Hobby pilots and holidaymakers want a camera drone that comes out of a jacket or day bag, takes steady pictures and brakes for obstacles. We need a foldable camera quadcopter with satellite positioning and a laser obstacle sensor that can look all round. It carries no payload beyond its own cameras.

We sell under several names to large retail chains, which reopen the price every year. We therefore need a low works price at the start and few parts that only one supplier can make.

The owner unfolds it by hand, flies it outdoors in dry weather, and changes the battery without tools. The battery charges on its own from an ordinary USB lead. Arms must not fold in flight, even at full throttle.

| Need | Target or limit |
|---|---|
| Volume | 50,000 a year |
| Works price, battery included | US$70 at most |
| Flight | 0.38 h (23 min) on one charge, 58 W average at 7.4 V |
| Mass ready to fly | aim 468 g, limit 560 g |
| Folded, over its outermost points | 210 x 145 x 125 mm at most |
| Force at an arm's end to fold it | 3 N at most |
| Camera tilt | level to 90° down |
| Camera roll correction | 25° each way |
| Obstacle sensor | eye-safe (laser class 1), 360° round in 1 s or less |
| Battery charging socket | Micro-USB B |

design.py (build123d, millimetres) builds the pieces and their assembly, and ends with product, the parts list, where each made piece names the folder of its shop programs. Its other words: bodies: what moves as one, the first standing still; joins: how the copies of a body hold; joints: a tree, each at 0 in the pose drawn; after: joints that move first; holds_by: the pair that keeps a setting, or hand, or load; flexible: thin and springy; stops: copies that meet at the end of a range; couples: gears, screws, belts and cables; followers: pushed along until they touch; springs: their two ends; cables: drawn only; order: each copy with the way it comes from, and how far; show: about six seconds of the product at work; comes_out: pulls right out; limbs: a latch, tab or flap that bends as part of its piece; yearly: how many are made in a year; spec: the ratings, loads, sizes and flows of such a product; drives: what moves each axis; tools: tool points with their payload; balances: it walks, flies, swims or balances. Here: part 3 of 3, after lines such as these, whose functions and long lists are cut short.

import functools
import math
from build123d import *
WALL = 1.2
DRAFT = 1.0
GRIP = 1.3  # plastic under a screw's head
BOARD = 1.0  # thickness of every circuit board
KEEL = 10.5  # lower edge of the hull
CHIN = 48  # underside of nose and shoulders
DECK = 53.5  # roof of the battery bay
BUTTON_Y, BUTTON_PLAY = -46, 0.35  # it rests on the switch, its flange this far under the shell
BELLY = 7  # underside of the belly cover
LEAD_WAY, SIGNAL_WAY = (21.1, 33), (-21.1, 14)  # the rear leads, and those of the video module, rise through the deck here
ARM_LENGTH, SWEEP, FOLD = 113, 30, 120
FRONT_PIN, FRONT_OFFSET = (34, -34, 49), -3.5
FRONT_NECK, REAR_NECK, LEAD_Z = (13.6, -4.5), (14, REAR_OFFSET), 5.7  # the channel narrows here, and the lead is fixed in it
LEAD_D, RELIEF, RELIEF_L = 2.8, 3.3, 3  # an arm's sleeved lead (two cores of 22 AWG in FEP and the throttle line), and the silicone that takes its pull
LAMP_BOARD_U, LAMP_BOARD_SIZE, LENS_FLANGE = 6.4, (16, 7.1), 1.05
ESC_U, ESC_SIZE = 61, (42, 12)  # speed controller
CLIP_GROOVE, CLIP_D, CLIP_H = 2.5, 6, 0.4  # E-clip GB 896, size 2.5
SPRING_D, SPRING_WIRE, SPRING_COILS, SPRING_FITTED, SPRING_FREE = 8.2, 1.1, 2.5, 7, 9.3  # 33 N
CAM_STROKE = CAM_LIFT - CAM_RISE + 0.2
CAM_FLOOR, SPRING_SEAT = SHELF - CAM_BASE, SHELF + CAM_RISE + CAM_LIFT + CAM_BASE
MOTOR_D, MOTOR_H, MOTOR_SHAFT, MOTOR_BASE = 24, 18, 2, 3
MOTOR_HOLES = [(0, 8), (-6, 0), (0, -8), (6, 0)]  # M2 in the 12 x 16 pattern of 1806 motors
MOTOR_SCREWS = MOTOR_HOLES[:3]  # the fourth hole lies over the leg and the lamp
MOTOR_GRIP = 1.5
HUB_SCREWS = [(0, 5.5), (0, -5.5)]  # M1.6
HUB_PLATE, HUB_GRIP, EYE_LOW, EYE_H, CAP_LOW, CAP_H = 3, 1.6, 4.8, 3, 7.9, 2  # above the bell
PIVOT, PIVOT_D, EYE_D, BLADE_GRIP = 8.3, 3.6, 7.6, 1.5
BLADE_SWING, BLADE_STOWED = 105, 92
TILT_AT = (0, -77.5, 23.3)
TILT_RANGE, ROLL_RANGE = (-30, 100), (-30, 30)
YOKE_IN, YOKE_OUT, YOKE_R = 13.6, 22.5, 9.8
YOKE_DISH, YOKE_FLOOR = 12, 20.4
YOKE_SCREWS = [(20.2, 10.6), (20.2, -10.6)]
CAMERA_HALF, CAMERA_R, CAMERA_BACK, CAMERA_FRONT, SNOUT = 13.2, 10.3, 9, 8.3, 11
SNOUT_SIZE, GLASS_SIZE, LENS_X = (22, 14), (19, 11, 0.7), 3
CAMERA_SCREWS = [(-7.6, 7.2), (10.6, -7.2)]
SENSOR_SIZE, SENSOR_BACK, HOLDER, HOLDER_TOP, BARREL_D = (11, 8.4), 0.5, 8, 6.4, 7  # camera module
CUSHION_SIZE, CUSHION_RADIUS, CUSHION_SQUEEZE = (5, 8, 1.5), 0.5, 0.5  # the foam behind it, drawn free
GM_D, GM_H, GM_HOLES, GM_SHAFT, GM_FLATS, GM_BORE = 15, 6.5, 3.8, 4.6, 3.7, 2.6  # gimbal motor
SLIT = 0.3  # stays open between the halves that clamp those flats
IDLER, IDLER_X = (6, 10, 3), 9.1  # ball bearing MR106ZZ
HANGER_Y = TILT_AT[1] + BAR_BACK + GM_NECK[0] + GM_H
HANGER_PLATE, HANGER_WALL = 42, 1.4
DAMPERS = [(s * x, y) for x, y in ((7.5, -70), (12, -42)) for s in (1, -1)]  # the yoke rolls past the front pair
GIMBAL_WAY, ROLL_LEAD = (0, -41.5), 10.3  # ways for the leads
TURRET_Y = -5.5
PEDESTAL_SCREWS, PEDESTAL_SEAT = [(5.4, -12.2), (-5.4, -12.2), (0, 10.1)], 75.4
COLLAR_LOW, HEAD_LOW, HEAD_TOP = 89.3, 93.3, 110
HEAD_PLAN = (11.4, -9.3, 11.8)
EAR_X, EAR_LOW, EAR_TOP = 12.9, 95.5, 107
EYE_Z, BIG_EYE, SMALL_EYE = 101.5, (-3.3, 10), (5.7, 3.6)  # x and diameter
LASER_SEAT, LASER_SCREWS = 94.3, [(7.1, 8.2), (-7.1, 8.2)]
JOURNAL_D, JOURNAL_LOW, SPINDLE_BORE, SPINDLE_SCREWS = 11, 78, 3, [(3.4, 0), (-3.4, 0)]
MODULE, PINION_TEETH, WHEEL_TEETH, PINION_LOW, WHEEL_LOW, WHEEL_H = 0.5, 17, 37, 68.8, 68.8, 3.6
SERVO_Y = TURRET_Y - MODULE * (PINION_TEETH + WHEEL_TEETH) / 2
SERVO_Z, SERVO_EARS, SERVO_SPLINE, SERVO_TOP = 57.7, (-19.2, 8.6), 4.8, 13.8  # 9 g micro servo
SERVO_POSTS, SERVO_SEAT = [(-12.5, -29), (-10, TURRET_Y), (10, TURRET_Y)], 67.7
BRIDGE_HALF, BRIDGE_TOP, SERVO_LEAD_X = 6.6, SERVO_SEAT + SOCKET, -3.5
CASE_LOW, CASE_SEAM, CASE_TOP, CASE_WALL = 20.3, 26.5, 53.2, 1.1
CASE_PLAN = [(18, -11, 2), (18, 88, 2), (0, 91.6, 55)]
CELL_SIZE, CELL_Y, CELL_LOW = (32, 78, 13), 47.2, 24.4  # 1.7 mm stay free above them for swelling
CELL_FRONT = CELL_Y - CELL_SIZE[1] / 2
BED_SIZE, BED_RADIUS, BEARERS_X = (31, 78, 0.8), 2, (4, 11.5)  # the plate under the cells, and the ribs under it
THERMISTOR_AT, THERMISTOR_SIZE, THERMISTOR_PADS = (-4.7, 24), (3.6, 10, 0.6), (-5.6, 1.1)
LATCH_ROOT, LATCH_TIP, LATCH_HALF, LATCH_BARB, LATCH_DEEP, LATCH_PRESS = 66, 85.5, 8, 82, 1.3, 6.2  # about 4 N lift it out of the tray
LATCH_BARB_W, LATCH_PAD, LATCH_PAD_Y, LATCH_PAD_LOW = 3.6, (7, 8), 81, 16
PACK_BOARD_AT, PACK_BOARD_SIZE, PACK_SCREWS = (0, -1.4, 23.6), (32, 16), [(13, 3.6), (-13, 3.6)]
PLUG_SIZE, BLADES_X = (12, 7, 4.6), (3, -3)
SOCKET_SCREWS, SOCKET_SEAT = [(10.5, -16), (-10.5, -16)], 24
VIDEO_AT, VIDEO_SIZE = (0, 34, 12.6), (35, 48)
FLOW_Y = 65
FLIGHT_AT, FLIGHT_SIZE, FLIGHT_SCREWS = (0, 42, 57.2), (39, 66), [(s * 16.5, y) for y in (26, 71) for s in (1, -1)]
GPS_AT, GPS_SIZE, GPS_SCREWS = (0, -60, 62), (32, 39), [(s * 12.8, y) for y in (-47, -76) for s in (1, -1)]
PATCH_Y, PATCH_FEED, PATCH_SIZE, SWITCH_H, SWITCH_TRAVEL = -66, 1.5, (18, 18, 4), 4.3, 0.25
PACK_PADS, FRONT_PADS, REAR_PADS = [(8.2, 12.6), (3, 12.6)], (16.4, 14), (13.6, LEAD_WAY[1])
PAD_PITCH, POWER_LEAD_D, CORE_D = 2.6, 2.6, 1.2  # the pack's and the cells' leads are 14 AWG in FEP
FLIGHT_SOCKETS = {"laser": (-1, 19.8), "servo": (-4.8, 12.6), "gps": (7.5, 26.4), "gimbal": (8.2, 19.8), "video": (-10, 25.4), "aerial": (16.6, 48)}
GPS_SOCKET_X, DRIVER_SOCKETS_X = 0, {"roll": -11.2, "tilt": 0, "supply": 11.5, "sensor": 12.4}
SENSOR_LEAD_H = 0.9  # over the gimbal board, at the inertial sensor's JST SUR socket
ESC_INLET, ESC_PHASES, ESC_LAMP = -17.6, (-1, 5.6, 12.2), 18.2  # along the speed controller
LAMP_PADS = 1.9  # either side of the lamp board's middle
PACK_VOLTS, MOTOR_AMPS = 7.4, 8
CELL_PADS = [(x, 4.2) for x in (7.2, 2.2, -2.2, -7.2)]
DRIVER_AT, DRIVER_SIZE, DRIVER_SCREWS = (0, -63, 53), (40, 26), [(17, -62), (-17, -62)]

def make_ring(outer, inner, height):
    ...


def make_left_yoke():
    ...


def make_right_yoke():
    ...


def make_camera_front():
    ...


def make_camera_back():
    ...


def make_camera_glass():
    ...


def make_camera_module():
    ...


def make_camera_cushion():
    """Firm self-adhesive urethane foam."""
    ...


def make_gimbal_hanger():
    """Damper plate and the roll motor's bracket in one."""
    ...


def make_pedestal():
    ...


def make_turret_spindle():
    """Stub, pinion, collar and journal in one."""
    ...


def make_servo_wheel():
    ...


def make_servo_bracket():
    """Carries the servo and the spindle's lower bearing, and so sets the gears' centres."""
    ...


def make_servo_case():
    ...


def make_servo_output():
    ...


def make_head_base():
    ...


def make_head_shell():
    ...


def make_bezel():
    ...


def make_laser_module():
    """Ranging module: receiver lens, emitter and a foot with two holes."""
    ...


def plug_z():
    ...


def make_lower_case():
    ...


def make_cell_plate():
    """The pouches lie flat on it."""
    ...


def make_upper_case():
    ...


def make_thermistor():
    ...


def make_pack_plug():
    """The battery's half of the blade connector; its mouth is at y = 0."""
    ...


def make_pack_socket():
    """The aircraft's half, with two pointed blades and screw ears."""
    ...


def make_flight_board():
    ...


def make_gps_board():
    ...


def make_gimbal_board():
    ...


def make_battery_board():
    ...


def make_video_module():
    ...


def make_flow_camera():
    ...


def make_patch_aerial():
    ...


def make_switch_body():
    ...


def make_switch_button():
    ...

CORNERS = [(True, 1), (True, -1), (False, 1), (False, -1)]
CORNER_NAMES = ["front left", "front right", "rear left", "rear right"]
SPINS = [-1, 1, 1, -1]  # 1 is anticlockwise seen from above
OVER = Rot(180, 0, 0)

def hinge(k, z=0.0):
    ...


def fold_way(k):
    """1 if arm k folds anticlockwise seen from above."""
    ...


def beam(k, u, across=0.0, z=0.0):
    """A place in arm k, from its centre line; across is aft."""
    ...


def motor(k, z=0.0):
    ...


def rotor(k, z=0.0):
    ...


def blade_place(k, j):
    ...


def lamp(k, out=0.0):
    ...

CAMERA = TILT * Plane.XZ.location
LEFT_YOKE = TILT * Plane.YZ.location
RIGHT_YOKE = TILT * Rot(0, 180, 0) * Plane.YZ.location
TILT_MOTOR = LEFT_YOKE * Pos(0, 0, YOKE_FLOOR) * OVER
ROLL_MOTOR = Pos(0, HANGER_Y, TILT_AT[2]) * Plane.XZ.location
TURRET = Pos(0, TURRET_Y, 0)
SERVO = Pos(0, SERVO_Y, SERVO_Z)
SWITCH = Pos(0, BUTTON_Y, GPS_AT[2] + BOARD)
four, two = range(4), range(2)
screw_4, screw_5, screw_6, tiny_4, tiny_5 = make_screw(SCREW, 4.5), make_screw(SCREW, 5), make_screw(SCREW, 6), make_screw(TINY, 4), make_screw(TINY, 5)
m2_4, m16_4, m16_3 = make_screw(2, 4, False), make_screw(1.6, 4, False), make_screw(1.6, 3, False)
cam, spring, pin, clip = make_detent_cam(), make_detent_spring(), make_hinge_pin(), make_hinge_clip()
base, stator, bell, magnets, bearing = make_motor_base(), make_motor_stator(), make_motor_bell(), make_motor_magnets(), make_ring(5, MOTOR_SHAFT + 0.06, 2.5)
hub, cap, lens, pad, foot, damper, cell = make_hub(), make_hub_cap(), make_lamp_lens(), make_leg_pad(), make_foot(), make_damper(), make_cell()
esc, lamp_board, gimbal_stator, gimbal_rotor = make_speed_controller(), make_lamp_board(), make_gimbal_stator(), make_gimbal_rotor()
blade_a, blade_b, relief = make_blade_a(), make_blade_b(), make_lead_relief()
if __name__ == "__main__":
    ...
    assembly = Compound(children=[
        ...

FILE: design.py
        *[hinge(k, SPRING_SEAT) * OVER * Rot(0, 0, fold_way(k) * FOLD / 2) * cam for k in four],  # Detent cam
        *[hinge(k, SPRING_SEAT) * spring for k in four],  # Detent spring
        *[hinge(k) * pin for k in four],  # Hinge pin
        *[hinge(k, CAM_FLOOR - CLIP_H) * clip for k in four],  # Hinge clip
        *[lamp(k, BOARD + 0.05) * lens for k in four],  # Lamp lens
        *[lamp(k) * lamp_board for k in four],  # Lamp board
        *[beam(k, ESC_U, 0, WALL + 0.1 + ESC_SIZE[1] / 2) * Plane.XZ.location * Pos(0, 0, -BOARD / 2) * esc for k in four],  # Speed controller
        *[motor(k) * base for k in four],  # Motor base
        *[motor(k) * stator for k in four],  # Motor stator
        *[motor(k, z) * bearing for k in four for z in (1.2, 11.5)],  # Motor bearing
        *[rotor(k) * bell for k in four],  # Motor bell
        *[rotor(k) * magnets for k in four],  # Motor magnets
        *[motor(k, -MOTOR_GRIP) * Pos(*at) * OVER * m2_4 for k in four for at in MOTOR_SCREWS],  # Motor screw
        *[rotor(k, MOTOR_H) * hub for k in four],  # Hub
        *[rotor(k, MOTOR_H) * cap for k in four],  # Hub cap
        *[blade_place(k, j) * blade_a for k in (1, 2) for j in two],  # Blade A
        *[blade_place(k, j) * blade_b for k in (0, 3) for j in two],  # Blade B
        *[blade_place(k, j) * Pos(0, 0, -1 - BLADE_GRIP) * OVER * screw_6 for k in four for j in two],  # Blade screw
        *[rotor(k, MOTOR_H + HUB_GRIP) * Pos(*at) * m16_4 for k in four for at in HUB_SCREWS],  # Hub screw
        *[Pos(*at, (HANGER_PLATE + WALL + CHIN) / 2) * Plane.XZ.location * damper for at in DAMPERS],  # Damper
        Location() * make_gimbal_hanger(),  # Gimbal hanger-1
        ROLL_MOTOR * gimbal_stator,  # Gimbal stator-1
        ROLL_MOTOR * gimbal_rotor,  # Gimbal rotor-1
        TILT_MOTOR * gimbal_stator,  # Gimbal stator-2
        TILT_MOTOR * gimbal_rotor,  # Gimbal rotor-2
        *[ROLL_MOTOR * Pos(0, s * GM_HOLES, -HANGER_WALL) * OVER * m16_3 for s in (1, -1)],  # Gimbal screw
        *[LEFT_YOKE * Pos(0, s * GM_HOLES, YOKE_OUT - 1) * m16_3 for s in (1, -1)],  # Gimbal screw
        LEFT_YOKE * make_left_yoke(),  # Left yoke-1
        RIGHT_YOKE * make_right_yoke(),  # Right yoke-1
        *[LEFT_YOKE * Pos(*at, SLIT + GRIP) * tiny_5 for at in YOKE_SCREWS],  # Yoke screw
        RIGHT_YOKE * Pos(0, 0, IDLER_X) * make_ring(IDLER[0] + 1.8, IDLER[0], IDLER[2]),  # Idler inner ring-1
        RIGHT_YOKE * Pos(0, 0, IDLER_X) * make_ring(IDLER[1], IDLER[0] + 1.9, IDLER[2]),  # Idler outer ring-1
        CAMERA * make_camera_front(),  # Camera front-1
        CAMERA * make_camera_back(),  # Camera back-1
        CAMERA * Pos(LENS_X, 0, 0) * make_camera_module(),  # Camera module-1
        CAMERA * Pos(LENS_X, 0, SENSOR_BACK - CUSHION_SIZE[2]) * make_camera_cushion(),  # Camera cushion-1
        CAMERA * Pos(0, 0, SNOUT - GLASS_SIZE[2] - 0.3) * make_camera_glass(),  # Camera glass-1
        *[CAMERA * Pos(*at, -GRIP) * OVER * tiny_5 for at in CAMERA_SCREWS],  # Camera screw
        TURRET * make_pedestal(),  # Pedestal-1
        *[TURRET * Pos(*at, PEDESTAL_SEAT - GRIP) * OVER * tiny_5 for at in PEDESTAL_SCREWS],  # Pedestal screw
        TURRET * make_turret_spindle(),  # Turret spindle-1
        TURRET * make_head_base(),  # Head base-1
        TURRET * make_head_shell(),  # Head shell-1
        TURRET * Pos(0, HEAD_PLAN[1], HEAD_LOW) * Rot(90 - DRAFT, 0, 0) * Pos(0, EYE_Z - HEAD_LOW, 0) * make_bezel(),  # Bezel-1
        TURRET * make_laser_module(),  # Laser module-1
        *[TURRET * Pos(*at, COLLAR_LOW + WALL) * tiny_5 for at in SPINDLE_SCREWS],  # Head screw
        *[TURRET * Pos(s * EAR_X, 0, EAR_LOW + GRIP) * tiny_5 for s in (1, -1)],  # Head screw
        *[TURRET * Pos(*at, LASER_SEAT + 1) * tiny_4 for at in LASER_SCREWS],  # Laser screw
        Location() * make_servo_bracket(),  # Servo bracket-1
        SERVO * make_servo_case(),  # Servo case-1
        SERVO * make_servo_output(),  # Servo output-1
        Pos(0, SERVO_Y, 0) * make_servo_wheel(),  # Servo wheel-1
        SERVO * Pos(0, 0, SERVO_TOP + WALL) * m2_4,  # Wheel screw-1
        *[SERVO * Pos(x, 0, 2.5) * screw_6 for x in SERVO_EARS],  # Servo screw
        *[Pos(*at, SERVO_SEAT - GRIP) * OVER * screw_6 for at in SERVO_POSTS],  # Servo screw
        Pos(*FLIGHT_AT) * make_flight_board(),  # Flight board-1
        Pos(*GPS_AT) * make_gps_board(),  # GPS board-1
        Pos(*DRIVER_AT) * make_gimbal_board(),  # Gimbal board-1
        *[Pos(*at, FLIGHT_AT[2] + BOARD) * screw_4 for at in FLIGHT_SCREWS],  # Board screw
        *[Pos(*at, GPS_AT[2]) * OVER * screw_4 for at in GPS_SCREWS],  # Board screw
        *[Pos(*at, DRIVER_AT[2] + BOARD) * screw_4 for at in DRIVER_SCREWS],  # Board screw
        Pos(0, PATCH_Y, GPS_AT[2] + BOARD) * make_patch_aerial(),  # Patch aerial-1
        SWITCH * make_switch_body(),  # Switch body-1
        SWITCH * make_switch_button(),  # Switch button-1

        Pos(*VIDEO_AT) * make_video_module(),  # Video module-1
        Pos(0, FLOW_Y, BELLY + WALL) * make_flow_camera(),  # Downward camera-1
        Location() * make_pack_socket(),  # Battery socket-1
        *[Pos(*at, SOCKET_SEAT + 1.5) * screw_6 for at in SOCKET_SCREWS],  # Socket screw
        Location() * make_lower_case(),  # Lower case-1
        Location() * make_upper_case(),  # Upper case-1
        Pos(0, CELL_Y, CELL_LOW - BED_SIZE[2]) * make_cell_plate(),  # Cell plate-1
        *[Pos(0, CELL_Y, CELL_LOW + k * CELL_SIZE[2]) * cell for k in two],  # Cell
        Pos(*THERMISTOR_AT, CELL_LOW + 2 * CELL_SIZE[2]) * make_thermistor(),  # Thermistor-1
        Pos(*PACK_BOARD_AT) * make_battery_board(),  # Battery board-1
        Pos(0, CASE_PLAN[0][1], plug_z()) * make_pack_plug(),  # Battery plug-1
        *[Pos(*at, plug_z()) * tiny_4 for at in PACK_SCREWS],  # Pack screw
    ])


def copies(name, *numbers):
    return [f"{name}-{n}" for n in numbers]


def share(name, k, count):
    """The copies of a piece that belong to corner k."""
    return copies(name, *range(k * count + 1, (k + 1) * count + 1))


def made(name, material, finish):
    return {name: {"folder": name.lower().replace(" ", "_"), "material": material, "finish": finish}}


def spot(place):
    return [round(c, 3) for c in place.position]


def tapped(d, pitch, holes, z0, z1):
    return [{"male": False, "d": d, "pitch": pitch, "from": [*at, z0], "to": [*at, z1]} for at in holes]


def put(names, way=None, travel=30):
    return {"put": [names] if isinstance(names, str) else names, **({"from": list(way), "travel": travel} if way else {})}


def poured(names):
    return {"put": names, "in_place": "poured"}


UP, DOWN, AFT, AHEAD, PORT = (0, 0, 1), (0, 0, -1), (0, 1, 0), (0, -1, 0), (1, 0, 0)
GREY, DARK, BLACK = "#5f6265 paint", "#4a4c50 plastic", "#262628 plastic"
MOTOR = "brushless outrunner motor 1806, 1400 KV, 7.4 V 25 W, 8 A peak, shaft 2"
GIMBAL_MOTOR = "brushless gimbal motor 1204, 7.4 V 0.5 A, hollow shaft, Hall angle sensors"
SERVO_UNIT = "hobby servo micro 9 g, plastic gears, brass output, 180 degrees, 0.15 N m"
TACT = "tactile switch 6 x 6 x 4.3, surface mount, 1.6 N"
IDLER_UNIT = "ball bearing MR106ZZ, 6 x 10 x 3"
ARMS = [f"{name.capitalize()} arm-1" for name in CORNER_NAMES]
COVERS = [f"{name.capitalize()} cover-1" for name in CORNER_NAMES]
BLADES = [copies("Blade B", 1, 2), copies("Blade A", 1, 2), copies("Blade A", 3, 4), copies("Blade B", 3, 4)]


def motor_parts(k):
    return [*share("Motor base", k, 1), *share("Motor stator", k, 1), *share("Motor bearing", k, 2)], [*share("Motor bell", k, 1), *share("Motor magnets", k, 1)]


def corner_bodies(k):
    name = CORNER_NAMES[k]
    fittings = [c for piece, count in (("Arm screw", 2), ("Detent spring", 1), ("Lamp lens", 1), ("Lamp board", 1), ("Speed controller", 1), ("Motor screw", 3),
                                       ("Lead relief", 1), ("Hinge pin", 1), ("Hinge clip", 1)) for c in share(piece, k, count)]
    return {f"{name} arm": [ARMS[k], COVERS[k], *fittings, *motor_parts(k)[0], *[f"Leg pad-{k + 1}", f"Leg aerial-{k + 1}"] * CORNERS[k][0]],
            f"{name} cam": [f"Detent cam-{k + 5}"],
            f"{name} rotor": [*motor_parts(k)[1], f"Hub-{k + 1}", f"Hub cap-{k + 1}", *share("Blade screw", k, 2), *share("Hub screw", k, 2)],
            **{f"{name} blade {j + 1}": [BLADES[k][j]] for j in range(2)}}


def stowed(*corners):
    """Both blades laid back along their arm."""
    return {f"{CORNER_NAMES[k]} blade {j}": angle * CORNERS[k][1] for k in corners for j, angle in ((1, -BLADE_STOWED), (2, BLADE_STOWED))}


def arms_in(*corners):
    return {f"{CORNER_NAMES[k]} fold": FOLD for k in corners}


def corner_joints(k):
    name, front = CORNER_NAMES[k], CORNERS[k][0]
    return [{"name": f"{name} fold", "type": "hinge", "on": "frame", "moves": f"{name} arm", "at": spot(hinge(k, 10)), "axis": [0, 0, fold_way(k)], "range": [0, FOLD],
             "after": {**stowed(k, k + 2), **arms_in(k + 2)} if front else stowed(k), "holds_by": copies("Detent cam", k + 5, k + 1), "lifted": True},
            {"name": f"{name} detent", "type": "slide", "on": f"{name} arm", "moves": f"{name} cam", "at": spot(hinge(k, SPRING_SEAT)), "axis": UP,
             "range": [0, CAM_STROKE]},
            {"name": f"{name} rotor", "type": "hinge", "on": f"{name} arm", "moves": f"{name} rotor", "at": spot(motor(k, 8)), "axis": [0, 0, SPINS[k]]},
            *[{"name": f"{name} blade {j + 1}", "type": "hinge", "on": f"{name} rotor", "moves": f"{name} blade {j + 1}",
               "at": spot(blade_place(k, j) * Pos(0, 0, EYE_H / 2)),
               "axis": [0, 0, SPINS[k]], "range": [-BLADE_SWING, BLADE_SWING], "holds_by": "load"} for j in range(2)]]


def arm_steps(k):
    """Both cams and their pocket are greased as they go on the pin. The arm is fitted half folded, where the lobes stand on each other."""
    inward = [2.5 * (a - b) for a, b in zip(spot(beam(k, 0)), spot(beam(k, 1)))]
    return {"group": f"{CORNER_NAMES[k]} arm", "steps": [
        put(ARMS[k]), {"put": share("Lamp lens", k, 1), "path": [inward, [0, 0, 20]]}, put(share("Lamp board", k, 1), UP), put(share("Speed controller", k, 1), UP),
        put(sum(motor_parts(k), []), UP), put(share("Motor screw", k, 3), DOWN, 60), put(COVERS[k], UP), put(share("Arm screw", k, 2), DOWN),
        *[{"put": share("Leg aerial", k, 1), "path": [[0.4 * c for c in inward], [0, 0, -30]]}, put(share("Leg pad", k, 1), DOWN)] * CORNERS[k][0],
        poured(share("Lead relief", k, 1)), put(share("Hinge pin", k, 1), UP), put(share("Detent spring", k, 1), DOWN),
        put(f"Detent cam-{k + 5}", DOWN), put(f"Detent cam-{k + 1}", DOWN), put(share("Hinge clip", k, 1), [round(0.4 * c, 3) for c in inward], 10)]}


def propeller_steps(k):
    return [{"group": f"{CORNER_NAMES[k]} propeller",
             "steps": [put(f"Hub cap-{k + 1}"), put(BLADES[k], DOWN), put(f"Hub-{k + 1}", DOWN), put(share("Blade screw", k, 2), DOWN)]},
            put(f"@{CORNER_NAMES[k]} propeller", UP), put(share("Hub screw", k, 2), UP)]


def run(body, *corners, place=Location()):
    return [(body, (place * Pos(*corner)).position) for corner in corners]


def cable(d, colour, *runs):
    """A lead along the corners of its runs, each rounded to a radius of three diameters and a little more."""
    bodies, points = zip(*sum(runs, []))
    ways = [(b - a).normalized() for a, b in zip(points, points[1:])]
    stations = [(bodies[0], points[0], ways[0])]
    for body, point, come, go in zip(bodies[1:], points[1:], ways, ways[1:]):
        reach = 3.1 * d * math.tan(math.radians(come.get_angle(go)) / 2)
        stations += [(body, point - come * reach, come), (body, point + go * reach, go)] if reach > 0.2 else [(body, point, (come + go).normalized())]
    stations.append((bodies[-1], points[-1], ways[-1]))
    return {"d": d, "finish": f"{colour} rubber", "through": [[body, [round(c, 2) for c in point], [round(c, 3) for c in way]] for body, point, way in stations]}


def cores(d, colours, step, *runs):
    """Wires side by side, a step apart."""
    middle = (len(colours) - 1) / 2
    return [cable(d, colour, [(body, point + Vector(step) * (n - middle)) for body, point in sum(runs, [])]) for n, colour in enumerate(colours)]


def arm_leads(k):
    """Supply and throttle past the hinge, with a slack loop; phase and lamp wires; an aerial in each front leg."""
    (front, side), arm = CORNERS[k], f"{CORNER_NAMES[k]} arm"
    in_hull = lambda *corners: run("frame", *[(side * x, y, z) for x, y, z in corners])
    in_arm = lambda *corners: run(arm, *[(u, side * v, z) for u, v, z in corners], place=beam(k, 0))
    near, lamp_u, middle = ESC_U + ESC_INLET, ARM_LENGTH + LAMP_BOARD_U, WALL + 0.1 + ESC_SIZE[1] / 2
    if front:  # its loop hangs in the chest, ahead of the battery
        x, z, v = FRONT_PADS[0], FLIGHT_TOP + RELIEF / 2, FRONT_NECK[1] - FRONT_OFFSET
        hull = in_hull((*FRONT_PADS, z), (x, 5, z), (21.5, -5, 62.5), (18, -25.5, 31), (16, -41, 70.5), (33, -43, 54))
        tongue, leads = in_arm((9.5, v, LEAD_Z), (24, v, LEAD_Z)), []
    else:  # its loop lies in the duct; above the deck the sleeve ends, and the cores are soldered into the flight board from above
        x, y = LEAD_WAY
        hull = in_hull((x, y, DECK + RELIEF_L), (x, y, 49.3), (x, 8, 28), (x, 40, 24), (x, 50.4, KEEL + LEAD_Z))
        tongue = in_arm((5, 0, LEAD_Z), (24, 0, LEAD_Z))
        leads = [cable(d, colour, in_hull((x, y + n, DECK + RELIEF_L), (x, y + n * 1.8, FLIGHT_TOP + 4.2), (REAR_PADS[0], y + n * PAD_PITCH, FLIGHT_TOP + 4.2),
                                          (REAR_PADS[0], y + n * PAD_PITCH, FLIGHT_TOP)))
                 for n, d, colour in ((-1, CORE_D, "red"), (0, CORE_D, "black"), (1, 0.6, "white"))]
    leads.append(cable(LEAD_D, "black", hull, tongue, in_arm((32, -2.35, LEAD_Z), (38, -2.5, LEAD_Z), (near, -1.9, middle))))
    for n, colour in enumerate(("red", "yellow", "black")):  # the controllers are alike; red and black change places at the motors that turn anticlockwise
        u, z, v = ESC_U + ESC_PHASES[n], middle + 3.2 - 1.6 * n, 1.4 * (1 - n) * side * SPINS[k]
        leads.append(cable(1.1, colour, in_arm((u, 0.6, middle), (u + 1.6, 2.7, middle + (z - middle) / 2), (u + 6, 2.9, z), (90, 2.9, z), (99, v + 0.8, 12.6),
                                               (103.5, v, 12.6), (106.3, v, 13.3))))
    for z, pole, colour in ((5.4, 1, "red"), (3.6, -1, "black")):  # the lamp boards are alike, so plus lies ahead to port and aft to starboard
        v = -pole * side * LAMP_PADS
        leads.append(cable(0.7, colour, in_arm((ESC_U + ESC_LAMP, -0.6, middle + 1.5 * pole), (83, -2.9, z + 2), (90, -2.9, z + 1), (101.5, -2.15, z),
                                               (104.8, -4.6, z), (109, -4.6, z), (115, v, 4.8), (lamp_u, v, 4.8))))
    if front:
        x, y = -SIGNAL_WAY[0], SIGNAL_WAY[1] - 2
        source = (in_hull((*FLIGHT_SOCKETS["aerial"], FLIGHT_TOP + 1.5), (19.5, 44, 64.5), (20.4, 4, 66)) if side > 0 else
                  in_hull((6, VIDEO_FRONT, VIDEO_PLUG), (6, 7, VIDEO_PLUG), (x, 7, VIDEO_PLUG + 1), (x, y, 21), (x, y, 64), (20.4, 4, 66)))
        leads.append(cable(0.8, "grey", source, in_hull((20, -6, 71), (19.6, -15, 61.5), (19.5, -27, 71.5), (19, -37, 62), (20.5, -44.6, 61), (33, -43.4, 57.4)),
                          in_arm((9.5, -1, 8.1), (24, -1, 8.1), (36, -3.2, 9.5), (85, -3, 10), (101.5, -2.15, 7.4), (104.8, -4.6, 7.4), (109, -4.6, 7.4), (114.5, 0, 7.4),
                                 (117, 0, -4), (120.9, 0, -25))))
    return leads


def gimbal_leads():
    """The leads of the camera, its inertial sensor and the tilt motor twist in the hollow shafts."""
    _, y, z = TILT_AT
    way, top, front = GIMBAL_WAY[1], DRIVER_AT[2] + BOARD + 1.5, DRIVER_AT[1] - DRIVER_SIZE[1] / 2
    sensor_z = DRIVER_AT[2] + BOARD + SENSOR_LEAD_H
    socket = lambda name: [(DRIVER_SOCKETS_X[name], way - 4.5, top), (DRIVER_SOCKETS_X[name], DRIVER_AT[1] + DRIVER_SIZE[1] / 2 - 0.6, top)]
    through_yoke = lambda x, up: run("camera", (LENS_X - SENSOR_SIZE[0] / 2, y - 0.9, z + up), (-6, y, z + up)) + run(
        "yoke", (-18.6, y, z + up), (-18.6, y + 17.6, z + up), (x, y + 17.6, z + up))
    return [cable(1, "black", through_yoke(-0.5, -0.45),
                  run("frame", (-0.5, way + 1.5, z - 0.45), (-0.2, way + 1.5, 53), (0, -31.5, 53), (-16, -29, 40), (-16, -24, VIDEO_PLUG - 1), (-15, -10, VIDEO_PLUG),
                      (-2, 3, VIDEO_PLUG), (-2, VIDEO_FRONT, VIDEO_PLUG))),
            cable(0.8, "grey", through_yoke(-0.5, 0.5),
                  run("frame", (-0.5, way - 1.2, z + 0.5), (0, way - 1.4, CHIN + 3.5), (2, front - 6, CHIN + 3.5), (DRIVER_SOCKETS_X["sensor"], front - 6, sensor_z),
                      (DRIVER_SOCKETS_X["sensor"], front + 0.6, sensor_z))),
            *cores(0.6, ("black", "white"), (0.45, 0.45, 0.45), run("yoke", (YOKE_FLOOR - 1.1, y + GM_D / 2, z), (YOKE_FLOOR - 1.1, y + 17.6, z), (0.55, y + 17.6, z)),
                   run("frame", (0.55, way - 0.2, z), (1.2, way - 0.2, 40), (1.2, way - 0.2, top), *socket("tilt"))),
            *cores(0.6, ("black", "white"), (0.5, 0.45, 0.45),
                   run("frame", (0, HANGER_Y - 1.2, z + GM_D / 2), (0, HANGER_Y - 1.2, z + ROLL_LEAD), (-1.4, way - 0.4, z + ROLL_LEAD), (-1.4, way - 0.2, top - 2),
                       (DRIVER_SOCKETS_X["roll"], way - 0.2, top), socket("roll")[1])),
            *cores(1, ("red", "black", "white"), (1.05, 0, 0), from_socket("gimbal", 66.5),
                   run("frame", (12, 6, 66.5), (16.3, -2, 65.5), (16.3, -27, 63), (DRIVER_SOCKETS_X["supply"], -39, top), socket("supply")[1]))]


def from_socket(name, z):
    return run("frame", (*FLIGHT_SOCKETS[name], FLIGHT_TOP + 4.2), (*FLIGHT_SOCKETS[name], z))


def service_loop(name):
    """Enough lead to plug in with the top shell lying beside the hull; it is then laid aft over the flight board and back."""
    x = FLIGHT_SOCKETS[name][0]
    return from_socket(name, 67.3) + run("frame", (x, 32, 67.3), (x, 42, 63.5), (x, 62, 63.5), (x, 62, 70), (x, 12, 70.5))


def hull_leads():
    blade_y, blade_top = SOCKET_SCREWS[0][1] - 4, plug_z() + PLUG_SIZE[2] - 0.9
    on_board = FLIGHT_TOP + POWER_LEAD_D / 2
    pack = [cable(POWER_LEAD_D, colour, run("frame", (blade, blade_y, blade_top), (blade + 1.4, blade_y, blade_top + 2.5), (15.3, y, low), (15.3, y, high),
                                            (15.3, turn, high), (pad[0] + 1, pad[1] - 4, on_board + 0.2), (*pad, on_board)))
            for blade, y, low, high, turn, pad, colour in zip(BLADES_X, (-21.5, -18), (38, 43), (61, 58), (1, -1.5), PACK_PADS, ("red", "black"))]
    gps_z, cell_top = GPS_AT[2] - 1.5, CELL_LOW + 2 * CELL_SIZE[2] + THERMISTOR_SIZE[2] / 2
    cells = [cable(POWER_LEAD_D, colour, run("battery", (pad[0], CELL_FRONT, z), (pad[0], pad[1], z - 4), (*pad, plug_z())))
             for pad, z, colour in zip(CELL_PADS, (45, 34, 34, 45), ("red", "black", "blue", "blue"))]
    (x, y), (way_x, way_y) = THERMISTOR_AT, SIGNAL_WAY
    return [*pack, *cells,
            *cores(0.6, ("black", "black"), (1.2, 0, 0), run("battery", (x, y - THERMISTOR_SIZE[1] / 2, cell_top), (x, THERMISTOR_PADS[1], cell_top),
                                                             (x, THERMISTOR_PADS[1], 32), (*THERMISTOR_PADS, plug_z()))),
            *cores(1, ("red", "black", "white"), (1.05, 0, 0), service_loop("gps"),
                   run("frame", (16, -2, 69.5), (16, -25, 67), (8, -31, gps_z), (GPS_SOCKET_X, -38, gps_z), (GPS_SOCKET_X, GPS_AT[1] + GPS_SIZE[1] / 2 - 0.6, gps_z))),
            *cores(0.9, ("orange", "red", "brown"), (0.95, 0, 0), service_loop("servo"),
                   run("frame", (SERVO_LEAD_X, 0, 61), (SERVO_LEAD_X, SERVO_Y + 6.6, 61), (SERVO_LEAD_X, SERVO_Y + 6.6, 46))),
            *cores(0.8, ("red", "black", "white"), (0.85, 0, 0), service_loop("laser"), run("frame", (0, 1.5, 63), (0, TURRET_Y, 63)),
                   run("turret", (0, TURRET_Y, LASER_SEAT + 0.8))),
            *cores(1, ("red", "black"), (0, 1, 0.7), from_socket("video", 67.5),
                   run("frame", (way_x, way_y + 1, 67.5), (way_x, way_y + 1, 45), (way_x - 0.6, way_y - 0.5, 30), (way_x - 0.6, way_y - 0.5, VIDEO_PLUG + 2.2),
                       (-12, 4, VIDEO_PLUG + 2.2), (-4, 4, VIDEO_PLUG + 1), (-4, VIDEO_FRONT, VIDEO_PLUG))),
            *cores(0.7, ("red", "black"), (0.75, 0, 0), run("frame", (0, FLOW_Y, BELLY + WALL + 4.5), (0, FLOW_Y, VIDEO_PLUG + 1.3), (0, VIDEO_AT[1] + 23, VIDEO_PLUG)))]


FLIGHT_TOP, VIDEO_FRONT, VIDEO_PLUG = FLIGHT_AT[2] + BOARD, VIDEO_AT[1] - 23, VIDEO_AT[2] + BOARD + 1
CABLES = [*[one for k in range(4) for one in arm_leads(k)], *gimbal_leads(), *hull_leads()]

product = {
    "name": "Folding GPS camera quadcopter with laser turret",
    "yearly": 50000,
    "pieces": {
        **{k: v for name in ("Hull", "Top shell", "Top cover", "Power button", "Belly cover", *[c[:-2] for c in ARMS + COVERS]) for k,
           v in made(name, "ABS", GREY).items()},
        **{k: v for name in ("Pedestal", "Head base", "Head shell", "Left yoke", "Right yoke", "Camera front", "Camera back") for k,
           v in made(name, "ABS", DARK).items()},
        **{k: v for name in ("Battery tray", "Servo bracket") for k, v in made(name, "ABS", BLACK).items()},
        **{k: v for name in ("Flight board", "GPS board", "Gimbal board", "Battery board", "Speed controller", "Lamp board") for k,
           v in made(name, "FR4", "green").items()},
        **made("Nose visor", "PC", "#33363b plastic"), **made("Lamp lens", "PC", "clear"), **made("Bezel", "ABS", "#3d7f9f plastic"),
        **made("Lower case", "PC-ABS V0", "#5f6265 plastic"), **made("Upper case", "PC-ABS V0", "#5f6265 plastic"),
        **made("Gimbal hanger", "PA6-GF30", BLACK), **made("Hub", "PA6-GF30", BLACK), **made("Hub cap", "PA6-GF30", BLACK),
        **made("Blade A", "PA6-GF30", "#505052 plastic"), **made("Blade B", "PA6-GF30", "#505052 plastic"),
        **made("Detent cam", "acetal (POM)", BLACK), **made("Turret spindle", "acetal (POM)", "white plastic"), **made("Servo wheel", "PA6", "white plastic"),
        **made("Detent spring", "stainless steel 304", "stainless steel"), **made("Leg pad", "rubber EPDM", "black rubber"),
        **made("Hinge pin", "cold-heading steel C10C", "zinc steel"), **made("Cell plate", "PC", BLACK), **made("Camera cushion", "foam", "black rubber"),
        **{name: {"bought": "TAPPING 1.7x6"} for name in ("Shell screw", "Belly screw", "Tray screw", "Arm screw", "Blade screw", "Servo screw", "Socket screw")},
        "Cover screw": {"bought": "TAPPING 1.7x5"},
        "Board screw": {"bought": "TAPPING 1.7x4.5"},
        **{name: {"bought": "TAPPING 1.4x5"} for name in ("Yoke screw", "Camera screw", "Pedestal screw", "Head screw")},
        **{name: {"bought": "TAPPING 1.4x4"} for name in ("Laser screw", "Pack screw")},
        # the four kinds of machine screw come with a locking patch on the thread
        "Motor screw": {"bought": "ISO7045 M2x4"},
        "Wheel screw": {"bought": "ISO7045 M2x4"},
        "Hub screw": {"bought": "ISO7045 M1.6x4", "finish": "blackened steel"},
        "Gimbal screw": {"bought": "ISO7045 M1.6x3", "finish": "blackened steel"},
        "Hinge clip": {"bought": "E-clip GB 896 2.5, 6 x 0.4", "material": "spring steel", "finish": "blackened steel", "grams": 0.06, "flexible": True},
        "Foot": {"bought": "FOOT 8x2.2"},
        "Lead relief": {"bought": "bead of neutral-cure silicone adhesive", "material": "silicone", "finish": "white rubber", "grams": 0.03},
        "Damper": {"bought": "hollow gimbal damping ball 8 mm, for 4.4 holes, 30 Shore A", "material": "silicone", "finish": "black rubber", "grams": 0.2},
        "Motor base": {"bought": MOTOR, "material": "aluminium", "finish": "black anodised", "grams": 2.3, "threads": tapped(2, 0.4, MOTOR_HOLES, 0, MOTOR_BASE)},
        "Motor stator": {"bought": MOTOR, "material": "copper on silicon steel", "finish": "copper", "grams": 7.6},
        "Motor bearing": {"bought": MOTOR, "material": "bearing steel", "finish": "steel", "grams": 0.2},
        "Motor bell": {"bought": MOTOR, "material": "aluminium and steel", "finish": "aluminium", "grams": 5,
                       "threads": tapped(1.6, 0.35, HUB_SCREWS, MOTOR_H, MOTOR_H - 2.8)},
        "Motor magnets": {"bought": MOTOR, "material": "NdFeB on steel", "finish": "blackened steel", "grams": 3.7},
        "Gimbal stator": {"bought": GIMBAL_MOTOR, "material": "aluminium and copper", "finish": "black anodised", "grams": 2.8,
                          "threads": tapped(1.6, 0.35, [(0, GM_HOLES), (0, -GM_HOLES)], 0, 2.5)},
        "Gimbal rotor": {"bought": GIMBAL_MOTOR, "material": "steel", "finish": "blackened steel", "grams": 2.4},
        "Idler inner ring": {"bought": IDLER_UNIT, "material": "bearing steel", "finish": "steel", "grams": 0.25},
        "Idler outer ring": {"bought": IDLER_UNIT, "material": "bearing steel", "finish": "steel", "grams": 0.4},
        "Servo case": {"bought": SERVO_UNIT, "material": "pa6, glass-filled", "finish": "black plastic", "grams": 8.3},
        "Servo output": {"bought": SERVO_UNIT, "material": "brass", "finish": "brass", "grams": 0.7, "threads": tapped(2, 0.4, [(0, 0)], SERVO_TOP, SERVO_TOP - 4)},
        "Switch body": {"bought": TACT, "material": "pa6", "finish": "black plastic", "grams": 0.25},
        "Switch button": {"bought": TACT, "material": "pom", "finish": "grey plastic", "grams": 0.03},
        "Camera module": {"bought": "camera module 4K with lens and inertial sensor, 3.3 V 0.6 W", "material": "plastic and glass", "finish": "black plastic",
                          "grams": 2},
        "Camera glass": {"bought": "cover glass 19 x 11 x 0.7", "material": "glass", "finish": "clear", "grams": 0.4},
        "Downward camera": {"bought": "optical-flow camera module 1080p, 3.3 V 0.3 W", "material": "plastic and glass", "finish": "black plastic", "grams": 0.8},
        "Laser module": {"bought": "laser ranging module, class 1, 20 m, 5 V 0.5 W", "material": "plastic and glass", "finish": "black plastic", "grams": 4.5},
        "Video module": {"bought": "5 GHz Wi-Fi video module for two cameras, 5 V 2 W", "material": "FR4", "finish": "green", "grams": 8},
        "Patch aerial": {"bought": "GPS ceramic patch aerial 18 x 18 x 4", "material": "ceramic", "finish": "#c9b590 plastic", "grams": 5.5},
        "Leg aerial": {"bought": "flexible printed aerial, 2.4 and 5 GHz, 20 x 4.6, self-adhesive", "material": "copper on polyimide", "finish": "black plastic",
                       "grams": 0.1},
        "Cell": {"bought": "lithium polymer pouch cell 133278, 3.7 V, 3500 mAh, 15 C", "material": "lithium polymer in foil", "finish": "aluminium", "grams": 58},
        "Thermistor": {"bought": "NTC thermistor 100 k, film type, with leads", "material": "polyimide", "finish": "#b8742a plastic", "grams": 0.1},
        "Battery plug": {"bought": "blade battery receptacle, 2 poles, 40 A", "material": "pa6 and brass", "finish": "black plastic", "grams": 1},
        "Battery socket": {"bought": "blade battery header with ears, 2 poles, 40 A", "material": "pa6 and brass", "finish": "black plastic", "grams": 1.6},
    },
    "bodies": {
        "frame": ["Hull-1"],
        **{name: parts for k in range(4) for name, parts in corner_bodies(k).items()},
        # yoke halves and camera shells shut their motor's shaft in, and their screws also clamp its flats across a slit
        "yoke": ["Left yoke-1", "Right yoke-1", "Gimbal rotor-1", "Gimbal stator-2", "Idler inner ring-1", *copies("Yoke screw", 1, 2), *copies("Gimbal screw", 3, 4)],
        "camera": ["Camera front-1", "Camera back-1", "Camera module-1", "Camera cushion-1", "Camera glass-1", "Gimbal rotor-2", "Idler outer ring-1",
                   *copies("Camera screw", 1, 2)],
        "turret": ["Turret spindle-1", "Head base-1", "Head shell-1", "Bezel-1", "Laser module-1", *copies("Head screw", 1, 2, 3, 4), *copies("Laser screw", 1, 2)],
        "servo wheel": ["Servo output-1", "Servo wheel-1", "Wheel screw-1"],
        "button": ["Power button-1", "Switch button-1"],  # the button only rests on the plunger, which does not follow it up through its play
        "battery": ["Lower case-1", "Upper case-1", "Battery board-1", "Battery plug-1", "Cell plate-1", *copies("Cell", 1, 2), "Thermistor-1",
                    *copies("Pack screw", 1, 2)],
    },
    "joins": [
        ["Nose visor-1", "Hull-1", "glue"], ["Bezel-1", "Head shell-1", "glue"], ["Camera glass-1", "Camera front-1", "glue"],
        ["Downward camera-1", "Belly cover-1", "glue"], ["Camera cushion-1", "Camera module-1", "glue"],
        *[[cover, arm, "glue"] for cover, arm in zip(COVERS, ARMS)], *[[f"Hinge pin-{k + 1}", arm, "press"] for k, arm in enumerate(ARMS)],
        *[[foot, "Belly cover-1", "glue"] for foot in copies("Foot", 1, 2)],
        *[[f"{name}-{k + 1}", ARMS[k], "glue"] for name in ("Leg pad", "Leg aerial") for k in range(2)],
        *[[f"Lead relief-{n + 1}", on, "glue"] for n, on in enumerate([*ARMS, "Flight board-1", "Flight board-1", "Hull-1", "Hull-1"])],
        ["Patch aerial-1", "GPS board-1", "solder"], ["Switch body-1", "GPS board-1", "solder"], ["Battery plug-1", "Battery board-1", "solder"],
        # the case is welded by ultrasound, and the cells are stuck with foam tape
        ["Upper case-1", "Lower case-1", "weld"], ["Cell plate-1", "Lower case-1", "glue"], ["Cell-1", "Cell plate-1", "glue"], ["Cell-2", "Cell-1", "glue"],
        ["Thermistor-1", "Cell-2", "glue"],
    ],
    "joints": [
        *[joint for k in range(4) for joint in corner_joints(k)],
        {"name": "gimbal roll", "type": "hinge", "on": "frame", "moves": "yoke", "at": [0, HANGER_Y - GM_H / 2, TILT_AT[2]], "axis": AFT, "range": ROLL_RANGE},
        {"name": "camera tilt", "type": "hinge", "on": "yoke", "moves": "camera", "at": TILT_AT, "axis": PORT, "range": TILT_RANGE},
        {"name": "turret pan", "type": "hinge", "on": "frame", "moves": "turret", "at": [0, TURRET_Y, JOURNAL_LOW + 5], "axis": UP, "range": [-180, 180]},
        # the servo turns 83 degrees each way and has stops of its own at 90; its wheel is fitted with servo and turret centred
        {"name": "servo", "type": "hinge", "on": "frame", "moves": "servo wheel", "at": [0, SERVO_Y, SERVO_Z + 10], "axis": UP},
        {"name": "power button", "type": "slide", "on": "frame", "moves": "button", "at": spot(SWITCH * Pos(0, 0, SWITCH_H)), "axis": DOWN,
         "range": [-BUTTON_PLAY, SWITCH_TRAVEL], "holds_by": ["Switch button-1", "Switch body-1"]},
        {"name": "battery", "type": "slide", "on": "frame", "moves": "battery", "at": [0, 40, 36], "axis": AFT, "range": [0, 105], "comes_out": True,
         "after": {"battery latch": LATCH_PRESS},
         "holds_by": ["Lower case-1", "Battery tray-1"]},
    ],
    "limbs": [{"name": "battery latch", "of": "Lower case-1",
               "box": [[-LATCH_HALF - 0.4, LATCH_ROOT + 0.5, LATCH_PAD_LOW - 0.4], [LATCH_HALF + 0.4, LATCH_TIP + 0.4, CASE_LOW + CASE_WALL + 0.3]],
               "at": [0, LATCH_ROOT, CASE_LOW + CASE_WALL / 2], "axis": PORT, "range": [0, LATCH_PRESS]}],
    "stops": [
        *[{"joint": f"{CORNER_NAMES[k]} fold", "at": at, "between": [ARMS[k], "Hull-1"]} for k in range(4) for at in (0, FOLD)],
        *[{"joint": f"{CORNER_NAMES[k]} blade {j + 1}", "at": at, "between": [BLADES[k][j], f"Hub-{k + 1}"]} for k in range(4) for j in range(2)
          for at in (-BLADE_SWING, BLADE_SWING)],
        {"joint": "power button", "at": -BUTTON_PLAY, "between": ["Power button-1", "Top shell-1"]},
        {"joint": "power button", "at": SWITCH_TRAVEL, "between": ["Switch button-1", "Switch body-1"]},
        {"joint": "battery", "at": 0, "between": ["Lower case-1", "Hull-1"]},
        *[{"joint": "camera tilt", "at": at, "between": ["Camera front-1", "Right yoke-1"]} for at in TILT_RANGE],
        *[{"joint": "gimbal roll", "at": at, "between": [yoke, "Gimbal hanger-1"]} for at, yoke in zip(ROLL_RANGE, ("Left yoke-1", "Right yoke-1"))],
    ],
    "couples": [{"follows": "servo", "drive": "turret pan", "ratio": -PINION_TEETH / WHEEL_TEETH, "between": ["Servo wheel-1", "Turret spindle-1"]}],
    "followers": [{"joint": f"{CORNER_NAMES[k]} detent", "between": copies("Detent cam", k + 5, k + 1), "toward": -1} for k in range(4)],
    "springs": [{"copy": f"Detent spring-{k + 1}", "from": [f"{name} cam", spot(hinge(k, SPRING_SEAT))],
                 "to": [f"{name} arm", spot(hinge(k, SPRING_SEAT + SPRING_FITTED))]} for k, name in enumerate(CORNER_NAMES)],
    "drives": [
        *[{"joint": f"{name} rotor", "by": [f"Motor stator-{k + 1}", f"Motor bell-{k + 1}"], "rated": 0.035, "peak": 0.054, "speed": 48000}
          for k, name in enumerate(CORNER_NAMES)],
        {"joint": "gimbal roll", "by": ["Gimbal stator-1", "Gimbal rotor-1"], "rated": 0.006, "peak": 0.012, "speed": 120},
        {"joint": "camera tilt", "by": ["Gimbal stator-2", "Gimbal rotor-2"], "rated": 0.006, "peak": 0.012, "speed": 120},
        {"joint": "turret pan", "by": ["Servo case-1", "Servo output-1"], "rated": 0.02, "peak": 0.062, "speed": 600},
    ],
    "tools": [{"on": "Camera glass-1", "at": [LENS_X, TILT_AT[1] - SNOUT, TILT_AT[2]], "payload_kg": 0}],
    "balances": True,
    # Rails: 7.4 V from the pack, 8 A in hover and 32 A at most, through the blade connector and 14 AWG leads to the flight board. Five switches there pass
    #   it on: one to each speed controller (8 A, on a sleeved lead with its throttle line), one to the gimbal board (1 A) and the 5 V 3 A converter, which
    #   feeds servo, laser, video module and GPS board; 3.3 V from each board's own regulator.
    # Each rotor: three phase wires from the speed controller in its arm, sensorless. Each lamp: two wires from that controller.
    # Roll and tilt motors with their Hall sensors, and the camera's inertial sensor (SPI): one lead each to the gimbal board.
    # Turret servo and laser: one lead each from the flight board.
    # Front and downward cameras: one lead each to the video module. GPS, compass and power button: one lead to the flight board.
    # Pack: a 35 A fuse, a thermistor on the upper cell for the charger, and a protection chip that opens the minus line on overcharge, deep discharge
    #   or short circuit. The flight board reads the voltage and lands well before that.
    # Stop: held for 2 s, the button opens all five switches through a controller of its own, without the processor; the handset cuts the motors by radio.
    "cables": CABLES,
    "order": [
        put("Hull-1"), put("Nose visor-1", (0, 0.5, 1)), put("Battery socket-1", UP, 60), put(copies("Socket screw", 1, 2), UP, 60),
        put("Flight board-1", UP), put(copies("Board screw", 1, 2, 3, 4), UP), put(copies("Damper", 1, 2, 3, 4), DOWN),
        {"group": "module", "steps": [put("Camera module-1"), put("Camera cushion-1", AFT)]},
        {"group": "camera", "steps": [put("Camera back-1"), put(["Idler outer ring-1", "Idler inner ring-1"], AHEAD), put(["Gimbal rotor-2", "Gimbal stator-2"], AHEAD),
                                      put("@module", AHEAD),
                                      put("Camera front-1", AHEAD), put(copies("Camera screw", 1, 2), AFT), put("Camera glass-1", AHEAD)]},
        {"group": "gimbal", "steps": [put("Right yoke-1"), put("@camera", PORT, 50), put(["Gimbal rotor-1", "Gimbal stator-1"], PORT), put("Left yoke-1", PORT),
                                      put(copies("Yoke screw", 1, 2), PORT),
                                      put(copies("Gimbal screw", 3, 4), PORT), put("Gimbal hanger-1", AFT, 50), put(copies("Gimbal screw", 1, 2), AFT)]},
        put("@gimbal", DOWN, 50), put("Gimbal board-1", UP), put(copies("Board screw", 9, 10), UP),
        *[arm_steps(k) for k in range(4)],
        put("@rear left arm", DOWN, 50), put("@rear right arm", DOWN, 50),
        {"group": "belly", "steps": [put("Belly cover-1"), put("Downward camera-1", UP), put("Video module-1", UP), put("Battery tray-1", UP),
                                     put(copies("Tray screw", 1, 2, 3, 4), UP)]},
        put("@belly", DOWN), put(copies("Belly screw", 1, 2, 3, 4, 5, 6), DOWN),
        put("@front left arm", UP, 80), put("@front right arm", UP, 80), poured(copies("Lead relief", 5, 6, 7, 8)),
        {"group": "turret", "steps": [put("Top cover-1"), put("Pedestal-1", UP), put(copies("Pedestal screw", 1, 2, 3), DOWN), put("Turret spindle-1", DOWN),
                                      put("Head base-1", UP),
                                      put(copies("Head screw", 1, 2), UP), put("Laser module-1", UP), put(copies("Laser screw", 1, 2), UP), put("Head shell-1", UP),
                                      put(copies("Head screw", 3, 4), UP), put("Bezel-1", AHEAD)]},
        {"group": "servo", "steps": [put("Servo bracket-1"), put(["Servo case-1", "Servo output-1"], UP), put(copies("Servo screw", 1, 2), UP), put("Servo wheel-1", UP),
                                     put("Wheel screw-1", UP)]},
        {"group": "GPS", "steps": [put("GPS board-1"), put(["Switch body-1", "Switch button-1"], UP), put("Patch aerial-1", UP)]},
        {"group": "top", "steps": [put("Top shell-1"), put("@turret", UP), put(copies("Cover screw", 1, 2, 3), DOWN), put("@servo", DOWN),
                                   put(copies("Servo screw", 3, 4, 5), DOWN),
                                   put("Power button-1", DOWN), put("@GPS", DOWN), put(copies("Board screw", 5, 6, 7, 8), DOWN)]},
        put("@top", UP, 50), put(copies("Shell screw", *range(1, 9)), DOWN, 70), put(copies("Foot", 1, 2), DOWN),
        *[step for k in range(4) for step in propeller_steps(k)],
        {"group": "pack board", "steps": [put("Battery board-1"), put("Battery plug-1", UP)]},
        {"group": "battery", "steps": [put("Lower case-1"), put("@pack board", UP), put(copies("Pack screw", 1, 2), UP), put("Cell plate-1", UP),
                                       put("Cell-1", UP), put("Cell-2", UP), put("Thermistor-1", UP), put("Upper case-1", UP, 40)]},
        put("@battery", AFT, 110),
    ],
    "show": [
        {"move": {"power button": SWITCH_TRAVEL}, "seconds": 0.2},
        {"move": {"power button": 0}, "seconds": 0.2},
        {"move": {**{f"{name} rotor": 360 for name in CORNER_NAMES}, "turret pan": 180, "gimbal roll": 25}, "seconds": 1},
        {"move": {**{f"{name} rotor": 1440 for name in CORNER_NAMES}, "turret pan": -180, "gimbal roll": -25, "camera tilt": 90}, "seconds": 1.6, "steady": True},
        {"move": {**{f"{name} rotor": 1800 for name in CORNER_NAMES}, "turret pan": 0, "gimbal roll": 0, "camera tilt": 0}, "seconds": 1},
        {"move": stowed(0, 1, 2, 3), "seconds": 0.6},
        {"move": arms_in(2, 3), "seconds": 0.8},
        {"move": arms_in(0, 1), "seconds": 0.8},
    ],
    "spec": {"grams": 468, "size": [None, None, HEAD_TOP], "volts": PACK_VOLTS, "watts": 58, "run_hours": 0.38},
}
